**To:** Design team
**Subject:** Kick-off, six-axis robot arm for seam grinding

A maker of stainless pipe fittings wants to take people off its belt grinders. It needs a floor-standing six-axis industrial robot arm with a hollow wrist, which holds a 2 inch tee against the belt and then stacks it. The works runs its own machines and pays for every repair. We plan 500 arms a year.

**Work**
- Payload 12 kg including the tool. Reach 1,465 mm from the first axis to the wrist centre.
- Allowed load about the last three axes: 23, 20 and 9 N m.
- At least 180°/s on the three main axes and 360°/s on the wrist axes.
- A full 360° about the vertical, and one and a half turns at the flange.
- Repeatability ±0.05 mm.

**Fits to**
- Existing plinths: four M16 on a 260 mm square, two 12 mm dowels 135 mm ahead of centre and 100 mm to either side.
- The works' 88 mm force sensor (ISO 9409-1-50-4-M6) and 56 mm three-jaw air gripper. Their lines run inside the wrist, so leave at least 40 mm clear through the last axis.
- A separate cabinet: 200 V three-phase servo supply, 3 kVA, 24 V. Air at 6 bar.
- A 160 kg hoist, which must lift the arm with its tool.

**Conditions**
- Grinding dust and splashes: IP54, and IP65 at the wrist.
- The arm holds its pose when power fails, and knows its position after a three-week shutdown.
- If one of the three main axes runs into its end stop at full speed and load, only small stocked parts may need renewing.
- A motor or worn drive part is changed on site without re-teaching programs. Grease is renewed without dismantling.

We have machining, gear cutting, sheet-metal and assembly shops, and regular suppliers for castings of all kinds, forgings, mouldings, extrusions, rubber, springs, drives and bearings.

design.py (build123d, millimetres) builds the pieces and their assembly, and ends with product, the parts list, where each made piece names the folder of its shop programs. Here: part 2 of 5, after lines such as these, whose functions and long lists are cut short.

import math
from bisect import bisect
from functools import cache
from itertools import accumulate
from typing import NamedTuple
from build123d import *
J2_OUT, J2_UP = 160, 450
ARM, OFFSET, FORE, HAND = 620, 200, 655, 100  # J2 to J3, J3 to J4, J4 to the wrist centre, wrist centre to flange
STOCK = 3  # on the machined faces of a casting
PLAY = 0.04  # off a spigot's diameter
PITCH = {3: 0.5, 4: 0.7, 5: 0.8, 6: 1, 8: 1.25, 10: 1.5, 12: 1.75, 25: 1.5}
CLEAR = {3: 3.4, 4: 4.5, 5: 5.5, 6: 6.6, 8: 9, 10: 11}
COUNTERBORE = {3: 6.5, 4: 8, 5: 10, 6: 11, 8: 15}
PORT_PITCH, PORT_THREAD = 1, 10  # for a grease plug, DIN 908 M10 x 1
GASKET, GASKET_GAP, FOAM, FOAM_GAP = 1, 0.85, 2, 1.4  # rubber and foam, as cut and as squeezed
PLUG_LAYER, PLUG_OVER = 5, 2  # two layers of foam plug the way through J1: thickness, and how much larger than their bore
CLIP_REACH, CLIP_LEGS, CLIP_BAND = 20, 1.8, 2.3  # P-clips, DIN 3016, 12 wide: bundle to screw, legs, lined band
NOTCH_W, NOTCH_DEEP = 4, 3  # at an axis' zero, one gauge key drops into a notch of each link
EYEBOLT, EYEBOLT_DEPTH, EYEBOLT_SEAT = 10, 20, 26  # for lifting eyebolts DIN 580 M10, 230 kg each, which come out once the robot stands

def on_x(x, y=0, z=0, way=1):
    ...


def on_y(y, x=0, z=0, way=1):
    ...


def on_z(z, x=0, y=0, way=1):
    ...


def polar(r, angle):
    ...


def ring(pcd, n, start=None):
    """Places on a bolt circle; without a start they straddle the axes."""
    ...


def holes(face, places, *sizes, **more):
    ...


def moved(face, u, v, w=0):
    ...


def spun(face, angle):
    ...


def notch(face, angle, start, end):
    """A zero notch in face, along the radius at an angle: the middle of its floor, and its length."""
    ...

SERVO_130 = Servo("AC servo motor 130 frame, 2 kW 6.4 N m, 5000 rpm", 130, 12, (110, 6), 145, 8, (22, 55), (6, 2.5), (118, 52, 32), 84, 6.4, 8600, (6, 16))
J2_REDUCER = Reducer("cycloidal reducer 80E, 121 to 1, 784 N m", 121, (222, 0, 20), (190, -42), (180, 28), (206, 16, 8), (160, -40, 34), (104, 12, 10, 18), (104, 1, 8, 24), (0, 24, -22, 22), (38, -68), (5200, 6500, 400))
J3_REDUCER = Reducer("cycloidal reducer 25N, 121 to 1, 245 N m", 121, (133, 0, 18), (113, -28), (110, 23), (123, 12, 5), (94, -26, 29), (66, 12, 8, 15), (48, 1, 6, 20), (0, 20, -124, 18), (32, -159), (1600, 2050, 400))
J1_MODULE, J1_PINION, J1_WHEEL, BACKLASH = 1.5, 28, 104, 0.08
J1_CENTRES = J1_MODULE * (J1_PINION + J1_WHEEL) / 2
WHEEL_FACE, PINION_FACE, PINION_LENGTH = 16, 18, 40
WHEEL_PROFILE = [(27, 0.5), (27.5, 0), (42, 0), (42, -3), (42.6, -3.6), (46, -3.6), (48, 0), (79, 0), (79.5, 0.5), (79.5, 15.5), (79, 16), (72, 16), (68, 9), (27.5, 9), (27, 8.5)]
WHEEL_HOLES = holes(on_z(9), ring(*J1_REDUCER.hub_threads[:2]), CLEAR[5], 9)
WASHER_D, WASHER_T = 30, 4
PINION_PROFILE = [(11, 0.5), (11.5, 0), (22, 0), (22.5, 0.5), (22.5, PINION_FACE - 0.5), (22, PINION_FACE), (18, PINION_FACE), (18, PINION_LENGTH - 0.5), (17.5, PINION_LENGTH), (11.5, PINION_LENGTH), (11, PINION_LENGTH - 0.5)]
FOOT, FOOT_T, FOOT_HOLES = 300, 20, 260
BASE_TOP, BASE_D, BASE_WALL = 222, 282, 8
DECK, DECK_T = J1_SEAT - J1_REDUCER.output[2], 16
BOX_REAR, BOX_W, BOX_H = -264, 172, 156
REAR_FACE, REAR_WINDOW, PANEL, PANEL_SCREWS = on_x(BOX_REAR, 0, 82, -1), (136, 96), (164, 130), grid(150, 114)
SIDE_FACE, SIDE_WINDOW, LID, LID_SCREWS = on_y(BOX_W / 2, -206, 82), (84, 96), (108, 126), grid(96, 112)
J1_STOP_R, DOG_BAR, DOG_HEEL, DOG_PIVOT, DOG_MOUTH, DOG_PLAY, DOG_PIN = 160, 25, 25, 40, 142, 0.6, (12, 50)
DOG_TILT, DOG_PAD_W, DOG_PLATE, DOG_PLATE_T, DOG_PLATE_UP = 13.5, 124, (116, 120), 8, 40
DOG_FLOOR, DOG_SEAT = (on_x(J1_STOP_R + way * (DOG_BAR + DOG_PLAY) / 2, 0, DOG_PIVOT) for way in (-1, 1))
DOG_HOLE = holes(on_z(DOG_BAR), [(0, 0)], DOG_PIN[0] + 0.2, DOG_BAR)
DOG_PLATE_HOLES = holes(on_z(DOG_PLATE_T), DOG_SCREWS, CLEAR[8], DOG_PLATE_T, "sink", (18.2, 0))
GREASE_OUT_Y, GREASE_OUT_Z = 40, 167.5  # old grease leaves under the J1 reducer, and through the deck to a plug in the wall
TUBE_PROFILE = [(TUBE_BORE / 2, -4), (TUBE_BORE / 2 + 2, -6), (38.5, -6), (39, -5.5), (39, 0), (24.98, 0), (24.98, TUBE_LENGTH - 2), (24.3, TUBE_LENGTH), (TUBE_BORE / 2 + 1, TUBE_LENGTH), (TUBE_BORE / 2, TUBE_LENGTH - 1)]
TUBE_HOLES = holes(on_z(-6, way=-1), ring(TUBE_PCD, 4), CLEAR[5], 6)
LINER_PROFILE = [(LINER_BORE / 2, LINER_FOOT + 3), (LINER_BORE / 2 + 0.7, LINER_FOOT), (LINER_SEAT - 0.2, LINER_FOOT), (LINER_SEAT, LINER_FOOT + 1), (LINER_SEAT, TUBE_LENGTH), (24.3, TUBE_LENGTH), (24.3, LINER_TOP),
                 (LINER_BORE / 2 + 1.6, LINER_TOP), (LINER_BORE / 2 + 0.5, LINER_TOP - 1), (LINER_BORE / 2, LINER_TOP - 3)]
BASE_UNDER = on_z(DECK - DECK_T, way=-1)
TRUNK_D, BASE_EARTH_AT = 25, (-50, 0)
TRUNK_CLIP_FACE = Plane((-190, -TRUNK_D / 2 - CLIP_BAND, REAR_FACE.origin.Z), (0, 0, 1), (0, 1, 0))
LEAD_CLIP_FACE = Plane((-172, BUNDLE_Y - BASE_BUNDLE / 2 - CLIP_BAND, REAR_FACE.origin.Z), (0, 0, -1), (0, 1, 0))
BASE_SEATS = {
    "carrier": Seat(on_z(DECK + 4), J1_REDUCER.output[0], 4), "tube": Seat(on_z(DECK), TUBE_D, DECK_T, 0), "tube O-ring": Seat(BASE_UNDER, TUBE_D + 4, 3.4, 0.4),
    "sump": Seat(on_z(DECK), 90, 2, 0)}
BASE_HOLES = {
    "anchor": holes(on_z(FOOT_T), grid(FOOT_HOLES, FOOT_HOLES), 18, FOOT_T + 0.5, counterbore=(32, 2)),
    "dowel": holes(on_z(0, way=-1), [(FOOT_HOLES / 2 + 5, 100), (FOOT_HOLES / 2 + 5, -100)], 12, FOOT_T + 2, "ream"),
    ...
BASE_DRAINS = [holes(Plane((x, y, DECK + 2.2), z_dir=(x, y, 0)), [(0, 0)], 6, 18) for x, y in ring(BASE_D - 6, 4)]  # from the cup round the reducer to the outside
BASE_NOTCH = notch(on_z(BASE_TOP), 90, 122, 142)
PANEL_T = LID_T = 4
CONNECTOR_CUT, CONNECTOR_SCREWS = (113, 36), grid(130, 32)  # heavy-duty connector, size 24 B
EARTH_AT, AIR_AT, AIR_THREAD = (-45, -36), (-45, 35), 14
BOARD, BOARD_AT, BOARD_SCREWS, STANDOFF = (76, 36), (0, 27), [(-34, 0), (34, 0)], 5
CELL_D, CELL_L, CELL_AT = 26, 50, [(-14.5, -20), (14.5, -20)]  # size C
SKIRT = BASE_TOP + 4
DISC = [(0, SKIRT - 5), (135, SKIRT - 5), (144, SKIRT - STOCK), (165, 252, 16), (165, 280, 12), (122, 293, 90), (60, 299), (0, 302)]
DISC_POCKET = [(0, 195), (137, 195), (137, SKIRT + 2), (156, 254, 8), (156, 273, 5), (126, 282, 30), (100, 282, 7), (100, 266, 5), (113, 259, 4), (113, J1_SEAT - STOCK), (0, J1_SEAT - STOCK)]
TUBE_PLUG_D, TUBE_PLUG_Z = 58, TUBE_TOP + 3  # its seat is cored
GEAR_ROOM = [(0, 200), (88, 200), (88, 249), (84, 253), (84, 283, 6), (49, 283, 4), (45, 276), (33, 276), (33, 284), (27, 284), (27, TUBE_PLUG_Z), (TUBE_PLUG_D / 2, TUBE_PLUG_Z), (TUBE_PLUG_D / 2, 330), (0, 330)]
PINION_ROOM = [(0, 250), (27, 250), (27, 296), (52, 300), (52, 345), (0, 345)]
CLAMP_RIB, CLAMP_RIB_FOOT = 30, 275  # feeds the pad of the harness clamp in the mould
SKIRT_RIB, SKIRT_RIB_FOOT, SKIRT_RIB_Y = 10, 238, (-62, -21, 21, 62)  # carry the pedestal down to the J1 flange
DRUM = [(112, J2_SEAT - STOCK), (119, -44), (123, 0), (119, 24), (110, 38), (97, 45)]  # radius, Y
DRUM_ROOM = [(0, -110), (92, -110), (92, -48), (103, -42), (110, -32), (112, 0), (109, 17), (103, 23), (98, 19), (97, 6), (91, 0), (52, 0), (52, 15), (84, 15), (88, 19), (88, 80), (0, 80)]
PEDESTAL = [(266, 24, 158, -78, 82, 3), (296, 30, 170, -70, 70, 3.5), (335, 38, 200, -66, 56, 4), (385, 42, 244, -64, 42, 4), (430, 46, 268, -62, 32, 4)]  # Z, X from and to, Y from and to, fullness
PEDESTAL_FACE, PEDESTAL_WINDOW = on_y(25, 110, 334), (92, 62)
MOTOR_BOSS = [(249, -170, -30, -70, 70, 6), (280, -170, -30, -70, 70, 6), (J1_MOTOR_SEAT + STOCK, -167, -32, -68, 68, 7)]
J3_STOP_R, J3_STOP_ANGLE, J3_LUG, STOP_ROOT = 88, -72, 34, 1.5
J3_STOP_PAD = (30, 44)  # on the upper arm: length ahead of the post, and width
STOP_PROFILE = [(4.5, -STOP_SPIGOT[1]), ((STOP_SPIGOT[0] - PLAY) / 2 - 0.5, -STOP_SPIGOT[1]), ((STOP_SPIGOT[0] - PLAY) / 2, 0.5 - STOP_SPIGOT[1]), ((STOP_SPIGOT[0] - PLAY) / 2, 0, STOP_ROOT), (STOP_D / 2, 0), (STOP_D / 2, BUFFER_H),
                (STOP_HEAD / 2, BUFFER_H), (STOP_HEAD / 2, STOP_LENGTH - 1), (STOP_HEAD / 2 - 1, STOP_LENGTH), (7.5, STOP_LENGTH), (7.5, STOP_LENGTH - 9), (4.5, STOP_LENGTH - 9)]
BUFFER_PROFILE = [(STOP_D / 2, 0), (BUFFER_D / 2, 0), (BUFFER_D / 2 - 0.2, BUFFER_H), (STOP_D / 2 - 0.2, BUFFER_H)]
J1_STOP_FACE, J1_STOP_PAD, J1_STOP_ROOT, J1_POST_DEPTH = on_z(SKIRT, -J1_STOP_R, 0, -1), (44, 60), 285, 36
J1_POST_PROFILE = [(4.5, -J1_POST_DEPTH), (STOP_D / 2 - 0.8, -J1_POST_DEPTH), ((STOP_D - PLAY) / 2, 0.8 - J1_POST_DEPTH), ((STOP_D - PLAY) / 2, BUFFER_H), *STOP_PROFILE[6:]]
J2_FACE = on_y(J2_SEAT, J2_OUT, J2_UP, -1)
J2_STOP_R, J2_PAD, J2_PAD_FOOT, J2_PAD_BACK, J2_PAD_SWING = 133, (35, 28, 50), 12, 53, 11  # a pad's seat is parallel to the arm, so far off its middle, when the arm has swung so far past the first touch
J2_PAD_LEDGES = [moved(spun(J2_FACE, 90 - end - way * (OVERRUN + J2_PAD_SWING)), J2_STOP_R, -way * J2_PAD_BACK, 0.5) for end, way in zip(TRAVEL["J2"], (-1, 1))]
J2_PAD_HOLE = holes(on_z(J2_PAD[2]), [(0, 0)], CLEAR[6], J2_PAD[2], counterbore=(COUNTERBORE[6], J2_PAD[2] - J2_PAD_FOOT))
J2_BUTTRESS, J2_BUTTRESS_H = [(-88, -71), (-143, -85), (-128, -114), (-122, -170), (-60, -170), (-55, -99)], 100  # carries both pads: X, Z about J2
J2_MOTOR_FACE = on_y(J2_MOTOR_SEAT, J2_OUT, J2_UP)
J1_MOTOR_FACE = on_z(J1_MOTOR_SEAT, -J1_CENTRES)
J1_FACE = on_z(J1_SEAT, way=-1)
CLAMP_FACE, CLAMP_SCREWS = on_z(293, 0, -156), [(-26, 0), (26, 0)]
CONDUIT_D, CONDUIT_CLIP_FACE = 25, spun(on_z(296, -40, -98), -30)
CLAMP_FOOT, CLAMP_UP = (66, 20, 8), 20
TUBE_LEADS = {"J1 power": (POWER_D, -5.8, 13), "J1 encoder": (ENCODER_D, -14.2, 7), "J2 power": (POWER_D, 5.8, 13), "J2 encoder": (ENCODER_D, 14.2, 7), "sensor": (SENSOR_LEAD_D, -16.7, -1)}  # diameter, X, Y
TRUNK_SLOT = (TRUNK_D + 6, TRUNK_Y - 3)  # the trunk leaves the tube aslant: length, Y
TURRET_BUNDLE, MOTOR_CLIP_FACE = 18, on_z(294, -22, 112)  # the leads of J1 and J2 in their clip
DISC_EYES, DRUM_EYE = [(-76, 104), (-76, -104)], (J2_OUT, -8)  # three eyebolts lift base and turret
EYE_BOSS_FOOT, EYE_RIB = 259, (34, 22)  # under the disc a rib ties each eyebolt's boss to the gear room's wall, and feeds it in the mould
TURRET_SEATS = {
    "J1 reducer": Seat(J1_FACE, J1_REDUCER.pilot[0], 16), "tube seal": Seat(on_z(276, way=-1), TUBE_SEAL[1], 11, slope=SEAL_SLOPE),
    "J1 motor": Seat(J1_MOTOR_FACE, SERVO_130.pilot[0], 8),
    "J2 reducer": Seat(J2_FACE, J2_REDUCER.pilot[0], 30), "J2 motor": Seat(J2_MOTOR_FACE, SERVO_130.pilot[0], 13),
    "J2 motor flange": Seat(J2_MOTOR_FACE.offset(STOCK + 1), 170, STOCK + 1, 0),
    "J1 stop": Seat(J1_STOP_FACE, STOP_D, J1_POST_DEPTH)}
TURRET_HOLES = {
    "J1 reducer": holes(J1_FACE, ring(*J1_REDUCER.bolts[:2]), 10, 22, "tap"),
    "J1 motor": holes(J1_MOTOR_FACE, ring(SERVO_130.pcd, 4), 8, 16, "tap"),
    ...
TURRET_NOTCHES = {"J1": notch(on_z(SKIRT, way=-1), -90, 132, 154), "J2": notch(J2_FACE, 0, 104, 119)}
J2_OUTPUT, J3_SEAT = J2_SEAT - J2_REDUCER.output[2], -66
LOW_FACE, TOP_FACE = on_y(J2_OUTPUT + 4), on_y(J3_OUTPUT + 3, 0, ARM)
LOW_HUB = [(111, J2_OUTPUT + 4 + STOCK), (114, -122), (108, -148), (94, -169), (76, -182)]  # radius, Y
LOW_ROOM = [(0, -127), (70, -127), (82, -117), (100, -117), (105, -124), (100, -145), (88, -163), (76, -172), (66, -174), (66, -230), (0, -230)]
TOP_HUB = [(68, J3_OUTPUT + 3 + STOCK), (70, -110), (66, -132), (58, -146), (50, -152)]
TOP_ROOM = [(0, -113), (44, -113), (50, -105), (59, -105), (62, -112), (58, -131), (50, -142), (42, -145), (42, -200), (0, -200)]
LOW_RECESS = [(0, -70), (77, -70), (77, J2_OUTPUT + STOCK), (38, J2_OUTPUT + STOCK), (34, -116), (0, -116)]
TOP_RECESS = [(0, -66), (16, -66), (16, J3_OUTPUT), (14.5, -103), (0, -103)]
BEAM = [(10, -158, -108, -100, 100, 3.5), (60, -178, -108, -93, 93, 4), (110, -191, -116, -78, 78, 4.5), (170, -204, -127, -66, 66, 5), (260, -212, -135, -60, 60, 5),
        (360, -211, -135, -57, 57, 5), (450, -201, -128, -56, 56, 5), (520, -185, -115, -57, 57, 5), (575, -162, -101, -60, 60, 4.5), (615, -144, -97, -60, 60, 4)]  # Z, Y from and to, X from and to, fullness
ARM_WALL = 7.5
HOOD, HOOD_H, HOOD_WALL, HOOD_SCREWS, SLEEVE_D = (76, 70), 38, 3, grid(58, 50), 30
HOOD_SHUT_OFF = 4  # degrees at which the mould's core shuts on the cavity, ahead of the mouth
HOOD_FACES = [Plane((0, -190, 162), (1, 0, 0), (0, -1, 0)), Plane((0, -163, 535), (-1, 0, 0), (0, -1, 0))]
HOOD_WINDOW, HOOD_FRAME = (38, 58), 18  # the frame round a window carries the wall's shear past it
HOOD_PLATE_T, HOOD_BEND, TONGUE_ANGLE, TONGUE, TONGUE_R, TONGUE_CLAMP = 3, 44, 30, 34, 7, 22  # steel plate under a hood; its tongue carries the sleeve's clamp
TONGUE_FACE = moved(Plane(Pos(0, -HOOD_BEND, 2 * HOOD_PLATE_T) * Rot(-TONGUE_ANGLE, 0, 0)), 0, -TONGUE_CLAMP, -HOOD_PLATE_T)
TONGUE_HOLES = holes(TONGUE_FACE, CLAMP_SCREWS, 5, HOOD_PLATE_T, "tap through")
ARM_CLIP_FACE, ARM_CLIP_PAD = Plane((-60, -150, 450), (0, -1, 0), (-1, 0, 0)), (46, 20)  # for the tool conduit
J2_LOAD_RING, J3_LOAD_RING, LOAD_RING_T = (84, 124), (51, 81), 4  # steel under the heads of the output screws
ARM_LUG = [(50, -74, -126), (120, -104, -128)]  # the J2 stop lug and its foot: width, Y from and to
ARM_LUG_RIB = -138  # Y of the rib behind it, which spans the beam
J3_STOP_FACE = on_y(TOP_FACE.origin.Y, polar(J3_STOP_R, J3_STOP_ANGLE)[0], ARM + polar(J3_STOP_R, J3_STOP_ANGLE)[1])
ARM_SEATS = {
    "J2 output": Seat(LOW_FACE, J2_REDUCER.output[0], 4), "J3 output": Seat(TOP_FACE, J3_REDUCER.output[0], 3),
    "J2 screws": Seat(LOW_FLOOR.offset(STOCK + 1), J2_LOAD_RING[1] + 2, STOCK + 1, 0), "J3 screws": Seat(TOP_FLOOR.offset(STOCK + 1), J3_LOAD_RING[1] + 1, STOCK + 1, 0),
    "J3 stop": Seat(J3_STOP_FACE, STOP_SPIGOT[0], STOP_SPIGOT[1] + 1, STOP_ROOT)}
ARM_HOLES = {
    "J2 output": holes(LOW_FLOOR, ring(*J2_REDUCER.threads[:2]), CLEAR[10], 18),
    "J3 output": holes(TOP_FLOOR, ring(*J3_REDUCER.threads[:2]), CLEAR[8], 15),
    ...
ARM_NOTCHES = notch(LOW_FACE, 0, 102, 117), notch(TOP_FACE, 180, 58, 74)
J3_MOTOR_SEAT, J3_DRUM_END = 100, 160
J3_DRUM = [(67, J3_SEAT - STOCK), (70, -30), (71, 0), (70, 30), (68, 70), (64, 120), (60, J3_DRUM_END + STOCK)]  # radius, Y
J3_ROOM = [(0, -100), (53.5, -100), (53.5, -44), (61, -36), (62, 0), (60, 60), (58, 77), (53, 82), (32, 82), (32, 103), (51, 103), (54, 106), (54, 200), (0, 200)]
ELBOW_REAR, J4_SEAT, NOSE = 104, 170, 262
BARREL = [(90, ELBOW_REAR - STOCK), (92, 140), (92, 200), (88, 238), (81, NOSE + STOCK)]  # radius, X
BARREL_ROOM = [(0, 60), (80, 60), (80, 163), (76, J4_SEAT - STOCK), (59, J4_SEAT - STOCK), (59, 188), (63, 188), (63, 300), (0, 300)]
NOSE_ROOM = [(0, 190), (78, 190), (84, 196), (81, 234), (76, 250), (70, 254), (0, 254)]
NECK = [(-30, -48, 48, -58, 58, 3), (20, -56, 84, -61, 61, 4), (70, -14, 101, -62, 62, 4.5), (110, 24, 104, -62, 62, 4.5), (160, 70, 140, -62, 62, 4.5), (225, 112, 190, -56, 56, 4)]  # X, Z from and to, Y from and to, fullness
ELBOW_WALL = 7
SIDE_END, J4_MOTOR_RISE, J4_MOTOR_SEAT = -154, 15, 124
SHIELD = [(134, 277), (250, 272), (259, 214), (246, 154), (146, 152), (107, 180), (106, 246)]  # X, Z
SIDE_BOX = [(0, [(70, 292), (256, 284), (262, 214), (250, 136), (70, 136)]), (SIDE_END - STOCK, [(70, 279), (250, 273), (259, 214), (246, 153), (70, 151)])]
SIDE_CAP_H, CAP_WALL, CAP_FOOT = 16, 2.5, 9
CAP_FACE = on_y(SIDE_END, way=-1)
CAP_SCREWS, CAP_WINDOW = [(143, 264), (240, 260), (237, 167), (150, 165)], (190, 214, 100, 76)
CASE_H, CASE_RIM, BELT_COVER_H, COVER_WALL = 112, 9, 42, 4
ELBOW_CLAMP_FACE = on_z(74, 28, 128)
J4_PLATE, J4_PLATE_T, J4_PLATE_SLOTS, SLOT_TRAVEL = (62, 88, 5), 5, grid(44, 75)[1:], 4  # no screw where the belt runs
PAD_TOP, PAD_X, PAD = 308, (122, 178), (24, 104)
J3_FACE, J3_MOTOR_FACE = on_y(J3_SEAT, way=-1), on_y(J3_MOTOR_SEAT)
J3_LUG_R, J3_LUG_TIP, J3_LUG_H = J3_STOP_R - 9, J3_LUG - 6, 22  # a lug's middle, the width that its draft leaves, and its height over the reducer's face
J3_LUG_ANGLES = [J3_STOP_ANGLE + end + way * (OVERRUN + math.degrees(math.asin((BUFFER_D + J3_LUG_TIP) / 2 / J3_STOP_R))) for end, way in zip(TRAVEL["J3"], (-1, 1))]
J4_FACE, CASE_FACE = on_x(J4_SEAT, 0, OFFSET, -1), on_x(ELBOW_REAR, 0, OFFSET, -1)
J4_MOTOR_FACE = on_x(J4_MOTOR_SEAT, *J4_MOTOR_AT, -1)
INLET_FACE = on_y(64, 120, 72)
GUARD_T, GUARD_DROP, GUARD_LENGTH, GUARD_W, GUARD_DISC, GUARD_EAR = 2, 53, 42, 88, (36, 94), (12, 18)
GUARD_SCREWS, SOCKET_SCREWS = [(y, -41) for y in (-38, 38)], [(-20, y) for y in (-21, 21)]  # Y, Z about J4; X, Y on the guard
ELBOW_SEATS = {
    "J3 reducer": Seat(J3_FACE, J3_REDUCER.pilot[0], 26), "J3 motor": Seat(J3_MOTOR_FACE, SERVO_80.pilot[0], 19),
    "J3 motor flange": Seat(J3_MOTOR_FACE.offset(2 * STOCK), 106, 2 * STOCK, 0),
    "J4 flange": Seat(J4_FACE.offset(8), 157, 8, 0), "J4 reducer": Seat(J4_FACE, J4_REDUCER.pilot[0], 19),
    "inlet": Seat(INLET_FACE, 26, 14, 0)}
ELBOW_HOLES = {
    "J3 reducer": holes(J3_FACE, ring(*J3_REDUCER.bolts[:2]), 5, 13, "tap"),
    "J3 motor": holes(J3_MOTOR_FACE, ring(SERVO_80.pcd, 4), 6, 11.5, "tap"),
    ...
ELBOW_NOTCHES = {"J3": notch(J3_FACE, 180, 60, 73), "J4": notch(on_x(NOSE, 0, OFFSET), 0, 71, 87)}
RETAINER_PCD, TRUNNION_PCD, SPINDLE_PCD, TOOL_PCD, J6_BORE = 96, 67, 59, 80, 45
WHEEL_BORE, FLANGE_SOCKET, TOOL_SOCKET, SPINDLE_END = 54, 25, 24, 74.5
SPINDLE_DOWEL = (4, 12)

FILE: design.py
RETAINER_HOLES = holes(on_z(85), ring(RETAINER_PCD, 8), CLEAR[3], 13, counterbore=(COUNTERBORE[3], 4))
FLANGE_D, TOOL_DOWEL = 104, polar(TOOL_PCD / 2, 30)
FLANGE_PROFILE = [(J6_BORE / 2, 71), (24.5, 71), (FLANGE_SOCKET - PLAY / 2, 71.5), (FLANGE_SOCKET - PLAY / 2, 75), (36.7, 75), (37.48, 77), (37.48, 86), (FLANGE_D / 2 - 1, 86), (FLANGE_D / 2, 87), (FLANGE_D / 2, HAND - 1), (FLANGE_D / 2 - 1, HAND), (24.5, HAND), (TOOL_SOCKET, HAND - 0.5), (TOOL_SOCKET, HAND - 5), (J6_BORE / 2, HAND - 5)]
FLANGE_HOLES = {
    "spindle": holes(on_z(HAND), ring(SPINDLE_PCD, 8), CLEAR[4], HAND - 75, counterbore=(COUNTERBORE[4], 5)),
    "tool": holes(on_z(HAND), ring(TOOL_PCD, 6, 0), 5, 9, "tap"), "dowel": holes(on_z(HAND), [TOOL_DOWEL], 5, 8, "ream"),
    "spindle dowel": holes(on_z(75, way=-1), ring(SPINDLE_PCD, 1, 0), SPINDLE_DOWEL[0], 7, "ream")}
RETAINER_NOTCH, FLANGE_NOTCH = notch(on_z(85), 90, 46, 57), notch(on_z(86, way=-1), -90, 44, 56)

# ---- Tool, with heights from the flange's face
ADAPTER_T, SENSOR_D, SENSOR_H, PLATE_T, GRIPPER_D, GRIPPER_H, JAW_H = 13, 88, 42, 14, 56, 38, 7
ADAPTER_PROFILE = [(12, -4), (23.5, -4), (23.98, -3.5), (23.98, 0), (45.5, 0), (46, 0.5), (46, ADAPTER_T - 0.5), (45.5, ADAPTER_T), (16.25, ADAPTER_T), (15.75, ADAPTER_T - 0.5), (15.75, ADAPTER_T - 6), (12, ADAPTER_T - 6)]  # ISO 9409-1-50-4-M6
ADAPTER_HOLES = {
    "flange": holes(on_z(ADAPTER_T), ring(TOOL_PCD, 6, 0), CLEAR[5], ADAPTER_T, counterbore=(COUNTERBORE[5], 6)),
    "sensor": holes(on_z(ADAPTER_T), ring(50, 4), 6, ADAPTER_T + 4, "tap through"),
    "flange dowel": holes(on_z(ADAPTER_T), [TOOL_DOWEL], 5, ADAPTER_T, "ream"), "sensor dowel": holes(on_z(ADAPTER_T), [(25, 0)], 6, ADAPTER_T + 4, "ream")}
SENSOR_PCD, GRIPPER_PCD, HOSE_SLOT = 68, 42, (10, 6)
GRIPPER_PLATE_PROFILE = [(8, -3), (15.2, -3), (15.73, -2.5), (15.73, 0), (39.5, 0), (40, 0.5), (40, PLATE_T - 0.5), (39.5, PLATE_T), (28.5, PLATE_T), (28, PLATE_T - 0.5), (28, PLATE_T - 2), (8, PLATE_T - 2)]
GRIPPER_PLATE_HOLES = {
    "sensor": holes(on_z(PLATE_T), ring(SENSOR_PCD, 4, 20), CLEAR[5], PLATE_T, counterbore=(COUNTERBORE[5], 6)),
    "gripper": holes(on_z(0, way=-1), ring(GRIPPER_PCD, 3, 60), CLEAR[4], PLATE_T - 2, counterbore=(COUNTERBORE[4], 5))}
TEE_D, TEE_WALL, TEE_LENGTH, TEE_BRANCH = 50.8, 1.5, 128, 62  # 2 inch stainless tee, the workpiece
JAW_GROOVE, FINGER_PLAY = 10, 0.2  # a finger stands in the groove of its jaw
FINGER_W, FINGER_FOOT, FINGER_H, FINGER_IN, FINGER_OUT, FINGER_SCREW = JAW_GROOVE - FINGER_PLAY, 19, 42, 7, 28, 12
GRIPPER_AT = ADAPTER_T + SENSOR_H + PLATE_T - 2
FINGER_AT = GRIPPER_AT + GRIPPER_H + JAW_H


# ---- Features

def turned(profile, axis=Plane.XY, mode=Mode.ADD):
    """Revolves a closed run of (radius, height) about the normal of axis; a third number rounds its corner."""
    add(revolved(profile, axis), mode=mode)


def revolved(profile, axis=Plane.XY):
    corners = [axis.from_local_coords((r, 0, h)) for r, h, *_ in profile]
    half = Face(Wire.make_polygon(corners))
    for corner, (_, _, *radii) in zip(corners, profile):
        for radius in radii:
            half = half.fillet_2d(radius, half.vertices().sort_by_distance(corner)[:1])
    return Solid.revolve(half, 360, Axis(axis.origin, axis.z_dir))


def blended(a, b, radius):
    """Two cast bodies, with a fillet where they meet."""
    both = a.fuse(b)
    return both.fillet(radius, [e for e in both.edges() if all(s.shell().distance_to(e @ 0.5) < 0.05 for s in (a, b))]).solid()


def barrel(curve, axis, crown=(0, 0)):
    """A body of revolution under a smooth curve of (radius, height); its seam lies away from the axes."""
    axis = Plane(axis.location * Rot(0, 0, 200))
    rim = [axis.from_local_coords((r, 0, h)) for r, h in curve]
    ends = [axis.from_local_coords((0, 0, h + c)) for h, c in zip((curve[0][1], curve[-1][1]), crown)]
    return Solid.revolve(Face(Wire([Edge.make_spline(rim), *Wire.make_polygon([rim[-1], ends[1], ends[0], rim[0]], close=False).edges()])), 360, Axis(axis.origin, axis.z_dir))


def rod(face, d, length, mode=Mode.ADD):
    """A cylinder that stands on face; a negative length sinks it."""
    add(Solid.make_cylinder(d / 2, abs(length), face.offset(min(length, 0))), mode=mode)


def slab(face, w, h, r, length, mode=Mode.ADD, taper=0):
    """A rounded block that stands on face; a negative length sinks it."""
    add(block(face, w, h, r, length, taper), mode=mode)


def block(face, w, h, r, length, taper=0):
    less = 2 * abs(length) * math.tan(math.radians(taper))
    with BuildSketch(face) as foot:
        RectangleRounded(w, h, r) if r else Rectangle(w, h)
    if not taper:
        return Solid.extrude(foot.sketch.face(), face.z_dir * length)
    with BuildSketch(face.offset(length)) as top:
        RectangleRounded(w - less, h - less, r - less / 2) if r else Rectangle(w - less, h - less)
    return Solid.make_loft([foot.sketch.wire(), top.sketch.wire()], ruled=True)


def pilot_depth(h):
    return h.depth + 2.5 * PITCH[h.d]


def drill(*sets):
    tools = []
    for h in sets:
        r, (wide, deep) = h.d / 2, h.counterbore
        thread, end, pitch = (deep + PORT_THREAD, h.depth, PORT_PITCH) if h.kind == "port" else (h.depth, pilot_depth(h), PITCH[h.d]) if h.kind == "tap" else (0, 0, 0)
        floor = [(r, -thread), (r - pitch / 2, -thread), (r - pitch / 2, -end), (0, -end)] if pitch else [(r, -h.depth), (0, -h.depth)]
        mouth = [(wide / 2, 4), (wide / 2, -deep), (r, -deep - (wide / 2 - r) * (h.kind == "sink"))] if wide else [(r, 0)]
        tools += [revolved([(0, mouth[0][1]), *mouth, *floor], Plane(p, z_dir=h.out)) for p in h.spots]
    add(tools, mode=Mode.SUBTRACT)


def drilled(profile, *sets):
    with BuildPart() as piece:
        turned(profile)
        drill(*sets)
    return piece.part


def bore(*seats):
    for s in seats:
        mouth = [(s.d / 2 + s.lead, 0), (s.d / 2, -s.lead / math.tan(math.radians(s.slope)))] if s.lead else [(s.d / 2, 0)]
        turned([(0, 0), *mouth, (s.d / 2, -s.depth), (0, -s.depth)], s.face, Mode.SUBTRACT)


def skim(face, w, h=None, height=STOCK + 2):
    """Takes the stock off a face, over a circle of diameter w or a rectangle w by h."""
    slab(face, w, h, 0, height, Mode.SUBTRACT) if h else rod(face, w, height, Mode.SUBTRACT)


def cut_notch(floor, length):
    with BuildSketch(floor) as slot:
        SlotOverall(length, NOTCH_W)
    extrude(slot.sketch, amount=NOTCH_DEEP + STOCK, mode=Mode.SUBTRACT)


def outline(face, corners, r, inset=0):
    with BuildSketch() as shape:
        Polygon(*corners, align=None)
        if inset:
            offset(amount=-inset, kind=Kind.INTERSECTION)
        fillet(shape.vertices(), r - inset)
    return face * shape.sketch.wire()


def section(x, y0, y1, z0, z1, n):
    """An outline across X, widest at the parting z = 0 and drafted from there. n: 2 an ellipse, 6 nearly square."""
    y, half, edges = (y0 + y1) / 2, (y1 - y0) / 2, []
    for high in (z1, z0):
        lean = 0.035 * abs(high)
        turns = [k * math.pi / 400 for k in range(401)]
        rise = [abs(math.sin(t)) ** (2 / n) if 0 < k < 400 else 0 for k, t in enumerate(turns)]
        fine = [Vector(x, y + (half - lean * r) * math.copysign(abs(math.cos(t)) ** (2 / n), math.cos(t)), high * r) for t, r in zip(turns, rise)]
        run = [0, *accumulate((b - a).length for a, b in zip(fine, fine[1:]))]
        spots = [(bisect(run, s := run[-1] * k / 12) - 1, s) for k in range(1, 12)]
        points = [fine[0], *(fine[i] + (fine[i + 1] - fine[i]) * ((s - run[i]) / (run[i + 1] - run[i])) for i, s in spots), fine[-1]]
        ways = [Vector(0, -lean, way * high).normalized() * (run[-1] / 12) for way in (1, -1)]
        edges.append(Edge.make_spline(points, ways, parameters=list(range(13)), scale=False))
    return Wire(edges)


def even(rows, count):
    """Rows at even steps, on curves that pass through the given ones without overshooting."""
    steps = [b[0] - a[0] for a, b in zip(rows, rows[1:])]
    rates = [[(v - u) / h for u, v in zip(a, b)] for a, b, h in zip(rows, rows[1:], steps)]
    slopes = [rates[0], *([2 * p * q / (p + q) if p * q > 0 else 0 for p, q in zip(a, b)] for a, b in zip(rates, rates[1:])), rates[-1]]
    out = []
    for i in range(count):
        x = rows[0][0] + i * sum(steps) / (count - 1)
        k = min(bisect([r[0] for r in rows], x) - 1, len(steps) - 1)
        t, h = (x - rows[k][0]) / steps[k], steps[k]
        out.append([(1 + 2 * t) * (1 - t) ** 2 * a + t * (1 - t) ** 2 * h * p + t * t * (3 - 2 * t) * b + t * t * (t - 1) * h * q for a, b, p, q in zip(rows[k], rows[k + 1], slopes[k], slopes[k + 1])])
    return out


def lofted(rows, at, wall=0, count=10):
    """A smooth body through rows (along, across from and to, pull from and to, fullness); with a wall, the room inside it."""
    rows = even(rows, count)
    near = [(rows[max(k - 1, 0)], rows[min(k + 1, count - 1)]) for k in range(count)]
    rows = [(r[0], *(r[i] + wall * math.hypot(1, (b[i] - a[i]) / (b[0] - a[0])) * (1 if i % 2 else -1) for i in range(1, 5)), r[5]) for r, (a, b) in zip(rows, near)]
    return Solid.make_loft([at * section(*r) for r in rows])


UP_PULL_Y = Plane((0, 0, 0), (0, 0, 1), (0, 1, 0))
UP_PULL_X = Plane((0, 0, 0), (0, 0, 1), (-1, 0, 0))
AHEAD_PULL_Y = Plane((0, 0, 0), (1, 0, 0), (0, -1, 0))


def tooth_flank(module, teeth, shift, thinner, radius):
    """Half the angle, in degrees, that a 20 degree involute tooth takes up at a radius."""
    alpha = math.radians(20)
    here = math.acos(min(module * teeth / 2 * math.cos(alpha) / radius, 1))
    return math.degrees((math.pi / 2 + 2 * shift * math.tan(alpha) - thinner / module) / teeth + math.tan(alpha) - alpha - math.tan(here) + here)


def cut_teeth(module, teeth, start, end, shift=0, thinner=0):
    """Hobs the gaps; a tooth points along X."""
    root, tip = module * (teeth / 2 + shift - 1.25), module * (teeth / 2 + shift + 1) + 0.3
    radii = [root + (tip - root) * f for f in (0, 0.5, 1)]
    flank = [(r, tooth_flank(module, teeth, shift, thinner, r)) for r in radii]
    edges, step = [], 360 / teeth
    for k in range(teeth):
        up, down, next_up = ([(*polar(r, step * j + way * a), start) for r, a in flank] for j, way in ((k, -1), (k, 1), (k + 1, -1)))
        edges += [Edge.make_three_point_arc(*up), Edge.make_line(up[-1], down[-1]), Edge.make_three_point_arc(*down[::-1]), Edge.make_line(down[0], next_up[0])]
    add(Solid.extrude(Face(Wire.make_circle(tip + 2, on_z(start)), [Wire(edges)]), (0, 0, end - start)), mode=Mode.SUBTRACT)


def keyway(bore_d, width, depth, start, end):
    slab(on_z(start, (bore_d / 2 + depth) / 2), bore_d / 2 + depth, width, 0, end - start, Mode.SUBTRACT)


def key_seat(radius, depth, width, length, place):
    """A key's pocket in a shaft, on its +X side."""
    with BuildSketch(on_x(radius - depth, 0, place)) as slot:
        SlotOverall(length, width, rotation=90)
    extrude(slot.sketch, amount=depth + 1, mode=Mode.SUBTRACT)


# ---- Base

@cache
def base_form():
    with BuildPart() as form:
        slab(on_z(-STOCK), FOOT + 1, FOOT + 1, 22, FOOT_T + STOCK, taper=2)
        turned([(0, 5), (BASE_D / 2 + 5, 5), (BASE_D / 2 + 4.6, FOOT_T + 1), (BASE_D / 2, FOOT_T + 6, 8), (BASE_D / 2 - 5, BASE_TOP + STOCK), (0, BASE_TOP + STOCK)])
        slab(on_z(-STOCK, (BOX_REAR - 5.5 - 60) / 2), -BOX_REAR + 5.5 - 60, BOX_W + 11, 12, BOX_H + STOCK, taper=1.1)
        front = DOG_SEAT.origin.X + 5.5
        slab(on_z(-STOCK, (front + 100) / 2), front - 100, DOG_PAD_W + 6, 9, DOG_MOUTH + STOCK, taper=1.1)  # pad of the dog, with the upper half of its slot cast in
        gap = [Wire.make_rect(40, wide, on_z(z, DOG_FLOOR.origin.X + 20 + stock)) for z, wide, stock in ((DOG_PIVOT, 19, STOCK + 2), (DOG_MOUTH + 1, 68, STOCK - 0.5))]
        add(Solid.make_loft(gap, ruled=True), mode=Mode.SUBTRACT)
    return form.part


@cache
def base_room():
    inner, rear = BASE_D / 2 - BASE_WALL, BOX_REAR + 15
    with BuildPart() as room:
        turned([(0, -30), (inner - 4, -30), (inner - 4, 14), (inner, 24), (inner - 3, DECK - 22), (inner - 13, DECK - 12), (84, DECK - 12), (76, DECK - DECK_T - STOCK), (22, DECK - DECK_T - STOCK), (22, DECK + 10), (0, DECK + 10)])
        slab(on_z(12, (rear - 60) / 2), -rear - 60, BOX_W - 26, 8, BOX_H - 12 - BASE_WALL)
        slab(on_y(60, 0, GREASE_OUT_Z), 20, 20, 7, 80, Mode.SUBTRACT)  # rib round the grease's way out
        slab(REAR_FACE.offset(-20), *REAR_WINDOW, 8, 55)
        slab(SIDE_FACE.offset(-20), *SIDE_WINDOW, 8, 55)
        for face in (TRUNK_CLIP_FACE, LEAD_CLIP_FACE):  # bosses of the clips
            turned([(0, 0), (8, 0), (10, -62), (0, -62)], moved(face, CLIP_REACH, 0), Mode.SUBTRACT)
    return room.part


@cache
def base_cup():
    inner = BASE_D / 2 - BASE_WALL
    return revolved([(0, DECK + STOCK), (71, DECK + STOCK), (72, DECK + 7), (82, DECK + 7), (88, DECK - 1), (inner - 13, DECK - 1), (inner - 8, DECK + 5), (inner - 5, BASE_TOP + 10), (0, BASE_TOP + 10)])


def make_base():
    with BuildPart() as base:
        add(base_form())
        add([base_cup(), base_room()], mode=Mode.SUBTRACT)
        skim(on_z(0, -50, way=-1), 500, 320)
        skim(on_z(BASE_TOP), 300)
        skim(on_z(DECK + 4), 176)
        skim(BASE_UNDER, 146)
        skim(REAR_FACE, 220, 200, 12)
        skim(moved(SIDE_FACE, -13, 0), 136, 200, 12)
        skim(DOG_SEAT, 160, 240, 12)
        for way in (1, -1):
            slab(spun(DOG_FLOOR, way * DOG_TILT), DOG_BAR + DOG_PLAY, 240, 0, 40, Mode.SUBTRACT)
        slab(moved(DOG_FLOOR, 0, 70), DOG_BAR, 80, 0, 40, Mode.SUBTRACT)
        bore(*BASE_SEATS.values())
        drill(*BASE_HOLES.values(), *BASE_DRAINS)
        cut_notch(*BASE_NOTCH)
    return base.part


def make_stop_dog():
    with BuildPart() as dog:
        slab(on_z(0, 0, (BASE_TOP - DOG_PIVOT - DOG_HEEL) / 2), DOG_BAR, BASE_TOP - DOG_PIVOT + DOG_HEEL, 0, DOG_BAR)
        drill(DOG_HOLE)
    return dog.part


def dog_plate_face():
    with BuildSketch() as flat:
        with Locations((0, DOG_PLATE_UP)):
            RectangleRounded(*DOG_PLATE, 6)
        Circle(DOG_HOLE.d / 2, mode=Mode.SUBTRACT)
    return flat.sketch.face()


def make_dog_plate():
    with BuildPart() as plate:
        extrude(dog_plate_face(), amount=DOG_PLATE_T, dir=(0, 0, 1))
        drill(DOG_PLATE_HOLES)
    return plate.part


def make_connector_panel():
    with BuildPart() as panel:
        with BuildSketch():
            RectangleRounded(*PANEL, 6)
            RectangleRounded(*CONNECTOR_CUT, 2, mode=Mode.SUBTRACT)
            with Locations(*PANEL_SCREWS):
                Circle(CLEAR[5] / 2, mode=Mode.SUBTRACT)
            with Locations(*CONNECTOR_SCREWS, EARTH_AT):
                Circle(4 / 2, mode=Mode.SUBTRACT)
            with Locations(AIR_AT):
                Circle(AIR_THREAD / 2 + 0.25, mode=Mode.SUBTRACT)
        extrude(amount=PANEL_T)
    return panel.part


def frame_gasket(size, window, places, screw):
    with BuildPart() as gasket:
        with BuildSketch():
            RectangleRounded(*size, 6)
            RectangleRounded(*window, 8, mode=Mode.SUBTRACT)
            with Locations(*places):
                Circle(CLEAR[screw] / 2, mode=Mode.SUBTRACT)
        extrude(amount=GASKET)
    return gasket.part


def make_panel_gasket():
    return frame_gasket(PANEL, REAR_WINDOW, PANEL_SCREWS, 5)


def make_lid_gasket():
    return frame_gasket(LID, SIDE_WINDOW, LID_SCREWS, 4)


def lid_fixings():
    return [(BOARD_AT[0] + x, BOARD_AT[1] + y) for x, y in BOARD_SCREWS] + CELL_AT


def make_battery_lid():
    with BuildPart() as lid:
        with BuildSketch():
            RectangleRounded(*LID, 6)
            with Locations(*LID_SCREWS):
                Circle(CLEAR[4] / 2, mode=Mode.SUBTRACT)
            with Locations(*lid_fixings()):
                Circle(3 / 2, mode=Mode.SUBTRACT)
        extrude(amount=LID_T)
    return lid.part


def make_battery_board():
    with BuildPart() as board:
        with BuildSketch():
            Rectangle(*BOARD)
            with Locations(*BOARD_SCREWS):
                Circle(3.2 / 2, mode=Mode.SUBTRACT)
        extrude(amount=1.6)
    return board.part


def make_cable_tube():
    with BuildPart() as tube:
        turned(TUBE_PROFILE)
        drill(TUBE_HOLES)
    return tube.part


def make_tube_liner():
    with BuildPart() as liner:
        turned(LINER_PROFILE)
    return liner.part


def make_centre_gear():
    with BuildPart() as gear:
        turned(WHEEL_PROFILE)
        drill(WHEEL_HOLES)
        cut_teeth(J1_MODULE, J1_WHEEL, 0, WHEEL_FACE, thinner=BACKLASH)
    return gear.part


def make_j1_pinion():
    with BuildPart() as pinion:
        turned(PINION_PROFILE)
        keyway(SERVO_130.shaft[0], SERVO_130.key[0], SERVO_130.key[1] + 0.3, 0, PINION_LENGTH)
        cut_teeth(J1_MODULE, J1_PINION, 0, PINION_FACE, thinner=BACKLASH)
    return pinion.part


def make_pinion_washer():
    with BuildPart() as washer:
        with BuildSketch():
            Circle(WASHER_D / 2)
            Circle(CLEAR[6] / 2, mode=Mode.SUBTRACT)
        extrude(amount=WASHER_T)
    return washer.part


# ---- Turret

def lug(face, radius, angle, width, reach, height):
    """A cast stop lug that stands on face, at an angle round its axis."""
    slab(moved(spun(face, angle), radius, 0), reach, width, 6, height, taper=2)


@cache
def turret_form():
    with BuildPart() as form:
        turned(DISC)
        add(lofted(MOTOR_BOSS, UP_PULL_Y, count=4))
        add(blended(lofted(PEDESTAL, UP_PULL_Y, count=8), barrel([(r, -y) for r, y in DRUM], on_y(0, J2_OUT, J2_UP, -1)), 10))
        add(Solid.make_loft([outline(on_y(-h, J2_OUT, J2_UP, -1), J2_BUTTRESS, 6, 0.022 * h) for h in (0, J2_BUTTRESS_H)], ruled=True))
        slab(on_y(-50, 0, 285, -1), 78, 29, 7, 118, taper=1.3)  # pad of the harness clamp
        slab(on_y(50, -10, 288), 40, 21, 5, 72, taper=1.3)  # pad of the motor leads' clip
        for way in (1, -1):  # boss of the J1 stop post
            slab(on_y(0, -J1_STOP_R, (J1_STOP_ROOT + SKIRT - STOCK) / 2, way), J1_STOP_PAD[0], J1_STOP_ROOT - SKIRT + STOCK, 5, J1_STOP_PAD[1] / 2, taper=1.5)
    return form.part

@cache
def turret_rooms():
    with BuildPart() as under:
        turned(DISC_POCKET)
        rod(on_z(241, -J1_CENTRES), 72, 70, Mode.SUBTRACT)
        for y in SKIRT_RIB_Y:
            slab(on_x(40, y, SKIRT_RIB_FOOT + 30), SKIRT_RIB, 60, 3, 130, Mode.SUBTRACT)
        slab(on_z(SKIRT_RIB_FOOT, 10 - J1_STOP_R), J1_STOP_PAD[0] + 12, J1_STOP_PAD[1] - 4, 6, 60, Mode.SUBTRACT)  # ties the post's boss to the pinion's wall
        for x, y in DISC_EYES:
            foot = spun(on_z(EYE_BOSS_FOOT, x, y), math.degrees(math.atan2(y, x)))
            rod(foot, EYEBOLT_SEAT, 30, Mode.SUBTRACT)
            slab(moved(foot, -EYE_RIB[0] / 2, 0), *EYE_RIB, 0, 30, Mode.SUBTRACT)
        slab(on_y(-90, 0, CLAMP_RIB_FOOT + 15, -1), CLAMP_RIB, 30, 4, 80, Mode.SUBTRACT)
        turned(GEAR_ROOM)
        turned(PINION_ROOM, on_z(0, -J1_CENTRES))
        slab(on_z(244, 12 - J1_CENTRES), 44, 20, 8, 8)
    with BuildPart() as shoulder:
        turned(DRUM_ROOM, on_y(0, J2_OUT, J2_UP))
        for u, v in ring(SERVO_130.pcd, 4):
            rod(moved(J2_MOTOR_FACE, u, v), 20, -23, Mode.SUBTRACT)
        rod(on_z(J2_UP + 92, *DRUM_EYE), EYEBOLT_SEAT, 30, Mode.SUBTRACT)
    with BuildPart() as pedestal:
        add(lofted(PEDESTAL[1:-1], UP_PULL_Y, 12, 5))
        slab(PEDESTAL_FACE, *PEDESTAL_WINDOW, 14, 80)
        turned([(0, -80), (122, -80), (122, 16), (110, 33), (102, 36), (102, 120), (0, 120)], on_y(0, J2_OUT, J2_UP), Mode.SUBTRACT)
    return under.part, shoulder.part, pedestal.part


def make_turret():
    with BuildPart() as turret:
        add(turret_form())
        add(turret_rooms(), mode=Mode.SUBTRACT)
        skim(on_z(SKIRT, way=-1), 310, height=8)
        skim(J1_STOP_FACE, J1_STOP_PAD[0] + 6, J1_STOP_PAD[1] + 6)
        skim(J1_FACE, 232)
        skim(J1_MOTOR_FACE, 140, 140)
        skim(J2_FACE, 230, height=30)
        skim(moved(CLAMP_FACE, 0, -2), 90, 32, 10)
        for face in (CONDUIT_CLIP_FACE, MOTOR_CLIP_FACE):
            slab(face, 2 * CLIP_REACH + 18, 18, 8.9, 6, Mode.SUBTRACT)
        for ledge, way in zip(J2_PAD_LEDGES, (-1, 1)):
            slab(moved(ledge, -12, 9 * way), J2_PAD[0] + 42, 18, 8.99, 30, Mode.SUBTRACT)
        bore(*TURRET_SEATS.values())
        drill(*TURRET_HOLES.values())
        for place in TURRET_NOTCHES.values():
            cut_notch(*place)
    return turret.part


def make_tube_plug():
    """Closes the way through J1 round its leads. A knife cut from the rim lets each lead in; it is not drawn."""
    with BuildPart() as plug:
        with BuildSketch():
            Circle((TUBE_PLUG_D + PLUG_OVER) / 2)
            for d, x, y in TUBE_LEADS.values():
                with Locations((x, y)):
                    Circle(d / 2, mode=Mode.SUBTRACT)
            with Locations((0, TRUNK_SLOT[1])):
                SlotOverall(TRUNK_SLOT[0], TRUNK_D, rotation=90, mode=Mode.SUBTRACT)
        extrude(amount=PLUG_LAYER)
    return plug.part


def make_j1_stop_post():
    with BuildPart() as post:
        turned(J1_POST_PROFILE)
    return post.part


def make_stop_pad():
    with BuildPart() as pad:
        slab(Plane.XY, *J2_PAD[:2], 0, J2_PAD[2])
        drill(J2_PAD_HOLE)
    return pad.part


def make_stop_post():
    with BuildPart() as post:
        turned(STOP_PROFILE)
    return post.part


def make_stop_buffer():
    """Gives 4 before the post's steel head meets."""
    with BuildPart() as buffer:
        turned(BUFFER_PROFILE)
    return buffer.part


# ---- Upper arm

@cache
def arm_form():
    with BuildPart() as form:
        low, top = barrel([(r, -y) for r, y in LOW_HUB], on_y(0, way=-1), (0, 3)), barrel([(r, -y) for r, y in TOP_HUB], on_y(0, 0, ARM, -1), (0, 2))
        add(blended(top, blended(low, lofted(BEAM, UP_PULL_X, count=16), 25), 25))
        x, y, z = J3_STOP_FACE.origin
        for way in (1, -1):
            slab(on_x(0.5, y + STOCK - 18, z, way), 36, J3_STOP_PAD[1], 5, max(way * x + J3_STOP_PAD[0], 8), taper=1.5)  # pad of the J3 stop post
            for (wide, tip, root), high in zip(ARM_LUG, (J2_PAD[0], J2_PAD[0] + 4)):
                slab(on_x(0, (tip + root) / 2, J2_STOP_R, way), tip - root, high, 4, wide / 2, taper=1.5)
        slab(moved(ARM_CLIP_FACE, CLIP_REACH / 2 - 1, 0, -20), ARM_CLIP_PAD[0] + 2, ARM_CLIP_PAD[1] + 2, 8, 20, taper=3)
    return form.part


@cache
def arm_rooms():
    with BuildPart() as room:
        add(lofted(BEAM[1:-1], UP_PULL_X, ARM_WALL, 14))
        for face in HOOD_FACES:
            for u in (-1, 1):
                slab(moved(face, u * 42, 7, 30), 50, HOOD[1] + 18, 12, -30 - HOOD_FRAME, Mode.SUBTRACT)
            slab(moved(face, 0, -38, 30), 134, 48, 8, -30 - HOOD_FRAME, Mode.SUBTRACT)
        slab(moved(J3_STOP_FACE, 14, 0), 70, J3_STOP_PAD[1], 20, -56, Mode.SUBTRACT, taper=8)  # boss round the post's seat, tied to the front wall and the hood's frame
        slab(on_x(-90, ARM_LUG_RIB + 20, J2_STOP_R), 40, 28, 5, 180, Mode.SUBTRACT)
        turned(LOW_ROOM, on_y(0))
        turned(TOP_ROOM, on_y(0, 0, ARM))
        for face in HOOD_FACES:
            slab(face.offset(-22), *HOOD_WINDOW, 16, 75)
    return room.part, revolved(LOW_RECESS, on_y(0)), revolved(TOP_RECESS, on_y(0, 0, ARM))


def make_upper_arm():
    with BuildPart() as arm:
        add(arm_form())
        add(arm_rooms(), mode=Mode.SUBTRACT)
        skim(LOW_FACE, 228)
        skim(TOP_FACE, 246, height=6)
        for face in HOOD_FACES:
            slab(moved(face, 0, -20), 160, HOOD[1] + 42, 0, 40, Mode.SUBTRACT)
        bore(*ARM_SEATS.values())
        drill(*ARM_HOLES.values())
        for place in ARM_NOTCHES:
            cut_notch(*place)
    return arm.part


def flat_ring(sizes, thickness, *sets):
    """A ring of sheet; each set is a diameter and the places of its holes."""
    with BuildPart() as piece:
        with BuildSketch():
            Circle(sizes[1] / 2)
            Circle(sizes[0] / 2, mode=Mode.SUBTRACT)
            for d, places in sets:
                with Locations(*places):
                    Circle(d / 2, mode=Mode.SUBTRACT)
        extrude(amount=thickness)
    return piece.part


def make_j2_load_ring():
    return flat_ring(J2_LOAD_RING, LOAD_RING_T, (CLEAR[10], ring(*J2_REDUCER.threads[:2])))


def make_j3_load_ring():
    return flat_ring(J3_LOAD_RING, LOAD_RING_T, (CLEAR[8], ring(*J3_REDUCER.threads[:2])))


def hood_plate_flat(reach):
    """The plate's outline, from the hood's closed end to reach past its middle."""
    with BuildSketch() as flat:
        with Locations((0, (HOOD[1] / 2 - reach) / 2)):
            Rectangle(HOOD[0], HOOD[1] / 2 + reach)
        fillet(flat.vertices().group_by(Axis.Y)[-1], 7)
        with Locations((0, HOOD[1] / 2)):
            RectangleRounded(HOOD_WINDOW[0], 2 * HOOD[1] - 6, 12, mode=Mode.SUBTRACT)
        with Locations(*HOOD_SCREWS):
            Circle(CLEAR[4] / 2, mode=Mode.SUBTRACT)
    return flat.sketch.face()


def bend(face, width, thickness, angle):
    """A sheet's bend of one thickness' radius; it starts on X of face and curls up from its -Y side."""
    with BuildSketch(Plane(face.from_local_coords((0, 0, thickness / 2)), face.x_dir, -face.y_dir)) as edge:
        Rectangle(width, thickness)
    revolve(edge.sketch, Axis(face.from_local_coords((0, 0, 2 * thickness)), -face.x_dir), angle)


def make_hood_plate():
    with BuildPart() as plate:
        extrude(hood_plate_flat(HOOD_BEND), amount=HOOD_PLATE_T, dir=(0, 0, 1))
        bend(on_z(0, 0, -HOOD_BEND), HOOD[0], HOOD_PLATE_T, TONGUE_ANGLE)
        slab(moved(TONGUE_FACE, 0, TONGUE_CLAMP - TONGUE / 2), HOOD[0], TONGUE, TONGUE_R, -HOOD_PLATE_T)
        slab(moved(TONGUE_FACE, 0, TONGUE_CLAMP - TONGUE / 4), HOOD[0], TONGUE / 2, 0, -HOOD_PLATE_T)
        drill(TONGUE_HOLES)
    return plate.part


def hood_body(wall, foot):
    """The hood's arch: highest at its open mouth, running out toward the closed end."""
    rows = [(-HOOD[1] / 2 - 2, 23, HOOD_H), (-10, 23, HOOD_H - 2), (14, 22, HOOD_H - 10), (HOOD[1] / 2 - 2 - wall, 20, HOOD_H - 24)]
    arches = []
    for y, half, high in rows:
        half, high = half - wall, high - wall
        with BuildSketch(on_y(y, way=-1)) as arch:
            Polygon((-half, foot), (half, foot), (half - 3, high), (3 - half, high), align=None)
            fillet(arch.vertices().group_by(Axis.Y)[-1], min(12 - wall, high * 0.7))
        arches.append(arch.sketch.wire())
    (mouth, lean), end, high = (rows[0][0] + 0.1, HOOD_SHUT_OFF) if wall else (0.3 - HOOD[1] / 2, 1.5), HOOD[1] / 2 - 3 - wall, HOOD_H + 5
    with BuildPart() as body:
        add(Solid.make_loft(arches))
        with BuildSketch(on_x(0, 0, -2)):
            Polygon((mouth, 0), (end, 0), (end - high * math.tan(math.radians(1.5)), high), (mouth + high * math.tan(math.radians(lean)), high), align=None)
        extrude(amount=HOOD[0], both=True, mode=Mode.INTERSECT)
        fillet(body.faces().sort_by(Axis.Y)[-1].edges().sort_by(Axis.Z)[1:], 1.5 * HOOD_WALL - wall)
    return body.solid()


def hood_outside():
    top = HOOD_WALL + 0.5
    with BuildPart() as outside:
        slab(Plane.XY, *HOOD, 7, top, taper=2)
        add(hood_body(0, 1))
        fillet([e for e in outside.edges().filter_by_position(Axis.Z, top - 0.01, top + 0.01) if abs(e.center().X) < 25 and abs(e.center().Y) < HOOD[1] / 2 - 1], HOOD_WALL / 2)
    return outside.solid()


def make_harness_hood():
    with BuildPart() as hood:
        add(hood_outside())
        add(hood_body(HOOD_WALL, -1), mode=Mode.SUBTRACT)
        drill(holes(on_z(HOOD_WALL + 0.5), HOOD_SCREWS, CLEAR[4], 4))
    return hood.part


# ---- Elbow

def side_box(wall=0):
    return Solid.make_loft([outline(on_y(y + (11 if wall and y else 0), way=-1), corners, 20, wall) for y, corners in SIDE_BOX], ruled=True)


def case_outline(face, inset=0):
    """The J4 belt case: round the barrel and out over the motor. In face, X is the robot's Y and the origin lies on J4."""
    with BuildSketch() as shape:
        Circle(BARREL[0][0] - inset)
        with Locations(((SIDE_END + inset) / 2, J4_MOTOR_RISE)):
            RectangleRounded(-SIDE_END - inset, CASE_H - 2 * inset, 18 - inset)
        fillet([v for v in shape.vertices() if -90 < v.X < -25 and abs(math.hypot(v.X, v.Y) - BARREL[0][0] + inset) < 0.01], 20 + inset)
    return face * shape.sketch.wire()


@cache
def elbow_form():
    with BuildPart() as form:
        add(side_box())
        slab(on_x(ELBOW_REAR - STOCK, 0, OFFSET), 400, 400, 0, -60, Mode.SUBTRACT)
        add(barrel(BARREL, on_x(0, 0, OFFSET)))
        add(blended(barrel([(r, -y) for r, y in J3_DRUM], on_y(0, way=-1)), lofted(NECK, AHEAD_PULL_Y, count=12), 12))
        for way in (1, -1):
            slab(on_y(0, 137, 114, way), 62, 48, 6, 44, taper=1.5)  # saddle under the barrel
            for x in PAD_X:
                slab(on_y(0, x, PAD_TOP - 20, way), PAD[0] + 3, 40 + 2 * STOCK + 3, 5, PAD[1] / 2, taper=1.5)
        for angle in J3_LUG_ANGLES:
            lug(on_y(0, way=-1), J3_LUG_R, angle, J3_LUG, 32, J3_LUG_H - J3_SEAT)
        x, y, z = ELBOW_CLAMP_FACE.origin
        slab(on_y(0, x, z - 7), CLAMP_FOOT[0] + 12, 26, 5, y + 12, taper=1.2)  # ledge of the harness clamp
        turned([(0, -20), (25, -20), (23, STOCK), (0, STOCK)], INLET_FACE)
    return form.part


@cache
def elbow_rooms():
    along = on_x(0, 0, OFFSET)
    with BuildPart() as bay:
        add(side_box(ELBOW_WALL))
        slab(on_x(J4_MOTOR_SEAT + 14, 0, OFFSET), 400, 400, 0, -120, Mode.SUBTRACT)
        slab(on_y(-78, 200, OFFSET), 400, 400, 0, 100, Mode.SUBTRACT)
    with BuildPart() as nose:
        turned(NOSE_ROOM, along)
        slab(on_y(-71, 200, OFFSET), 400, 400, 0, -50, Mode.SUBTRACT)
    with BuildPart() as neck:
        add(lofted(NECK[1:-1], AHEAD_PULL_Y, ELBOW_WALL, 8))
        rod(on_y(-100), 140, 200, Mode.SUBTRACT)
        slab(on_z(88, 137), 42, 68, 10, 52)
    with BuildPart() as room:
        turned(BARREL_ROOM, along)
        extrude(Face(case_outline(along.offset(60), CASE_RIM)), amount=J4_MOTOR_SEAT - STOCK - 60, dir=(1, 0, 0))
        slab(moved(J4_MOTOR_FACE, 1, 0, 6), 70, 63, 5, -26)
        slab(moved(J4_MOTOR_FACE, 3.5, 31, 6), 25, 28, 5, -26)
        add([bay.part, nose.part, neck.part])
        slab(on_y(-50, 145, 203, -1), 43, 94, 8, 30)
        slab(moved(CAP_FACE, *CAP_WINDOW[:2], -14), *CAP_WINDOW[2:], 14, 50)
    return room.part, revolved(J3_ROOM, on_y(0))


def make_elbow_housing():
    with BuildPart() as elbow:
        add(elbow_form())
        add(elbow_rooms(), mode=Mode.SUBTRACT)
        skim(J3_FACE, 140, height=J3_LUG_H)
        skim(on_y(J3_DRUM_END), 130)
        skim(moved(CAP_FACE, 180, 214), 220, 170)
        skim(CASE_FACE, 190)
        skim(moved(CASE_FACE, -100, -13), 160, 170)
        skim(on_x(NOSE, 0, OFFSET), 176)
        skim(on_z(PAD_TOP, 150), 110, 130, 8)
        slab(J4_MOTOR_FACE, J4_PLATE[0] + SLOT_TRAVEL + 1, J4_PLATE[1] + 2, 6, STOCK + 1, Mode.SUBTRACT)
        skim(INLET_FACE, 50)
        skim(ELBOW_CLAMP_FACE, 100, 32)
        bore(*ELBOW_SEATS.values())
        drill(*ELBOW_HOLES.values())
        for place in ELBOW_NOTCHES.values():
            cut_notch(*place)
    return elbow.part


def guard_disc(foot):
    """The guard's upright about J4, down to so far under it."""
    with BuildSketch() as flat:
        Circle(GUARD_DISC[1] / 2)
        with Locations((0, -foot / 2)):
            Rectangle(GUARD_W / 2, foot)
        Circle(GUARD_DISC[0] / 2, mode=Mode.SUBTRACT)
    return flat.sketch.face()


def guard_ears(foot):
    """The two tabs that are screwed to the reducer, likewise."""
    wide, high = GUARD_EAR
    with BuildSketch() as flat:
        with Locations(*[(y, (high - GUARD_DROP - foot) / 2) for y, _ in GUARD_SCREWS]):
            Rectangle(wide, high - GUARD_DROP + foot)
        fillet(flat.vertices().group_by(Axis.Y)[-1], 4)
        with Locations(*GUARD_SCREWS):
            Circle(CLEAR[4] / 2, mode=Mode.SUBTRACT)
    return flat.sketch.faces()


def guard_web():
    with BuildSketch() as flat:
        with Locations((-GUARD_LENGTH / 2, 0)):
            Rectangle(GUARD_LENGTH - 4 * GUARD_T, GUARD_W)
        with Locations(*SOCKET_SCREWS):
            Circle(3 / 2, mode=Mode.SUBTRACT)
    return flat.sketch.face()


def make_lead_guard():
    foot = GUARD_DROP - 2 * GUARD_T
    with BuildPart() as guard:
        extrude(guard_web(), amount=GUARD_T, dir=(0, 0, 1))
        bend(spun(on_z(0, 2 * GUARD_T - GUARD_LENGTH), -90), GUARD_W / 2, GUARD_T, 90)
        extrude(on_x(-GUARD_LENGTH, 0, GUARD_DROP) * guard_disc(foot), amount=GUARD_T, dir=(1, 0, 0))
        for (y, _), ear in zip(GUARD_SCREWS, guard_ears(foot)):
            bend(spun(on_z(0, -2 * GUARD_T, y), 90), GUARD_EAR[0], GUARD_T, 90)
            extrude(on_x(0, 0, GUARD_DROP) * ear, amount=GUARD_T, dir=(-1, 0, 0))
    return guard.part


def side_cap_body(wall):
    levels = [(-bool(wall), wall), (SIDE_CAP_H - 8 - wall / 2, 0.8 + wall), (SIDE_CAP_H - wall, 8 + wall / 2)]
    body = Solid.make_loft([outline(on_z(z), SHIELD, 22, inset) for z, inset in levels], ruled=True)
    return body.fillet(wall, [e for e in body.edges() if (e @ 0).Z > 0 and abs((e @ 0).Z - (e @ 1).Z) < 0.01]) if wall else body  # round inside


def side_cap_wells():
    """The cones that carry the screw heads down, the hollows in them, and the feet that stand on the housing through the gasket."""
    roof = SIDE_CAP_H - CAP_WALL
    shapes = ([(0, 0), (6.2, 0), (6.8, roof - 0.2, CAP_WALL / 2), (9, roof + 0.3), (0, roof + 0.3)],
              [(0, -FOAM_GAP), (CLEAR[4] / 2, -FOAM_GAP), (CLEAR[4] / 2, 3), (4, 3), (4.5, SIDE_CAP_H + 1), (0, SIDE_CAP_H + 1)],
              [(0, -FOAM_GAP), (CAP_FOOT / 2 - 0.1, -FOAM_GAP), (CAP_FOOT / 2, 0), (0, 0)])
    return [[revolved(shape, on_z(0, *p)) for p in CAP_SCREWS] for shape in shapes]


def make_side_cap():
    wells, hollows, feet = side_cap_wells()
    with BuildPart() as cap:
        add(side_cap_body(0))
        add(side_cap_body(CAP_WALL).cut(*wells), mode=Mode.SUBTRACT)
        add(feet)
        add(hollows, mode=Mode.SUBTRACT)
    return cap.part


def make_side_cap_gasket():
    with BuildPart() as gasket:
        extrude(Face(outline(Plane.XY, SHIELD, 22, 0.2)), amount=FOAM, dir=(0, 0, 1))
        slab(on_z(0, *CAP_WINDOW[:2]), *CAP_WINDOW[2:], 14, FOAM, Mode.SUBTRACT)
        drill(holes(on_z(FOAM), CAP_SCREWS, CAP_FOOT + 0.4, FOAM))
    return gasket.part


@cache
def belt_cover_form():
    """Drawn with its rim on z = 0 and its crown down, as it lies on the housing seen from the front."""
    with BuildPart() as form:
        add(Solid.make_loft([case_outline(on_z(-z), inset) for z, inset in ((-STOCK, 0), (15, 1), (20, 6))], ruled=True))
        turned([(0, -10), (80, -10), (75, -BELT_COVER_H, 11), (0, -BELT_COVER_H)])
    return form.part


@cache
def belt_cover_room():
    with BuildPart() as room:
        add(Solid.make_loft([case_outline(on_z(-z), inset) for z, inset in ((-STOCK - 1, CASE_RIM - 0.5), (9, CASE_RIM + 0.3), (15, CASE_RIM + 6))], ruled=True))
        turned([(0, -10), (73, -10), (70.8, -BELT_COVER_H + 4.5, 7), (21.5, -BELT_COVER_H + 4.5), (20.5, -BELT_COVER_H - 8), (0, -BELT_COVER_H - 8)])
    return room.part
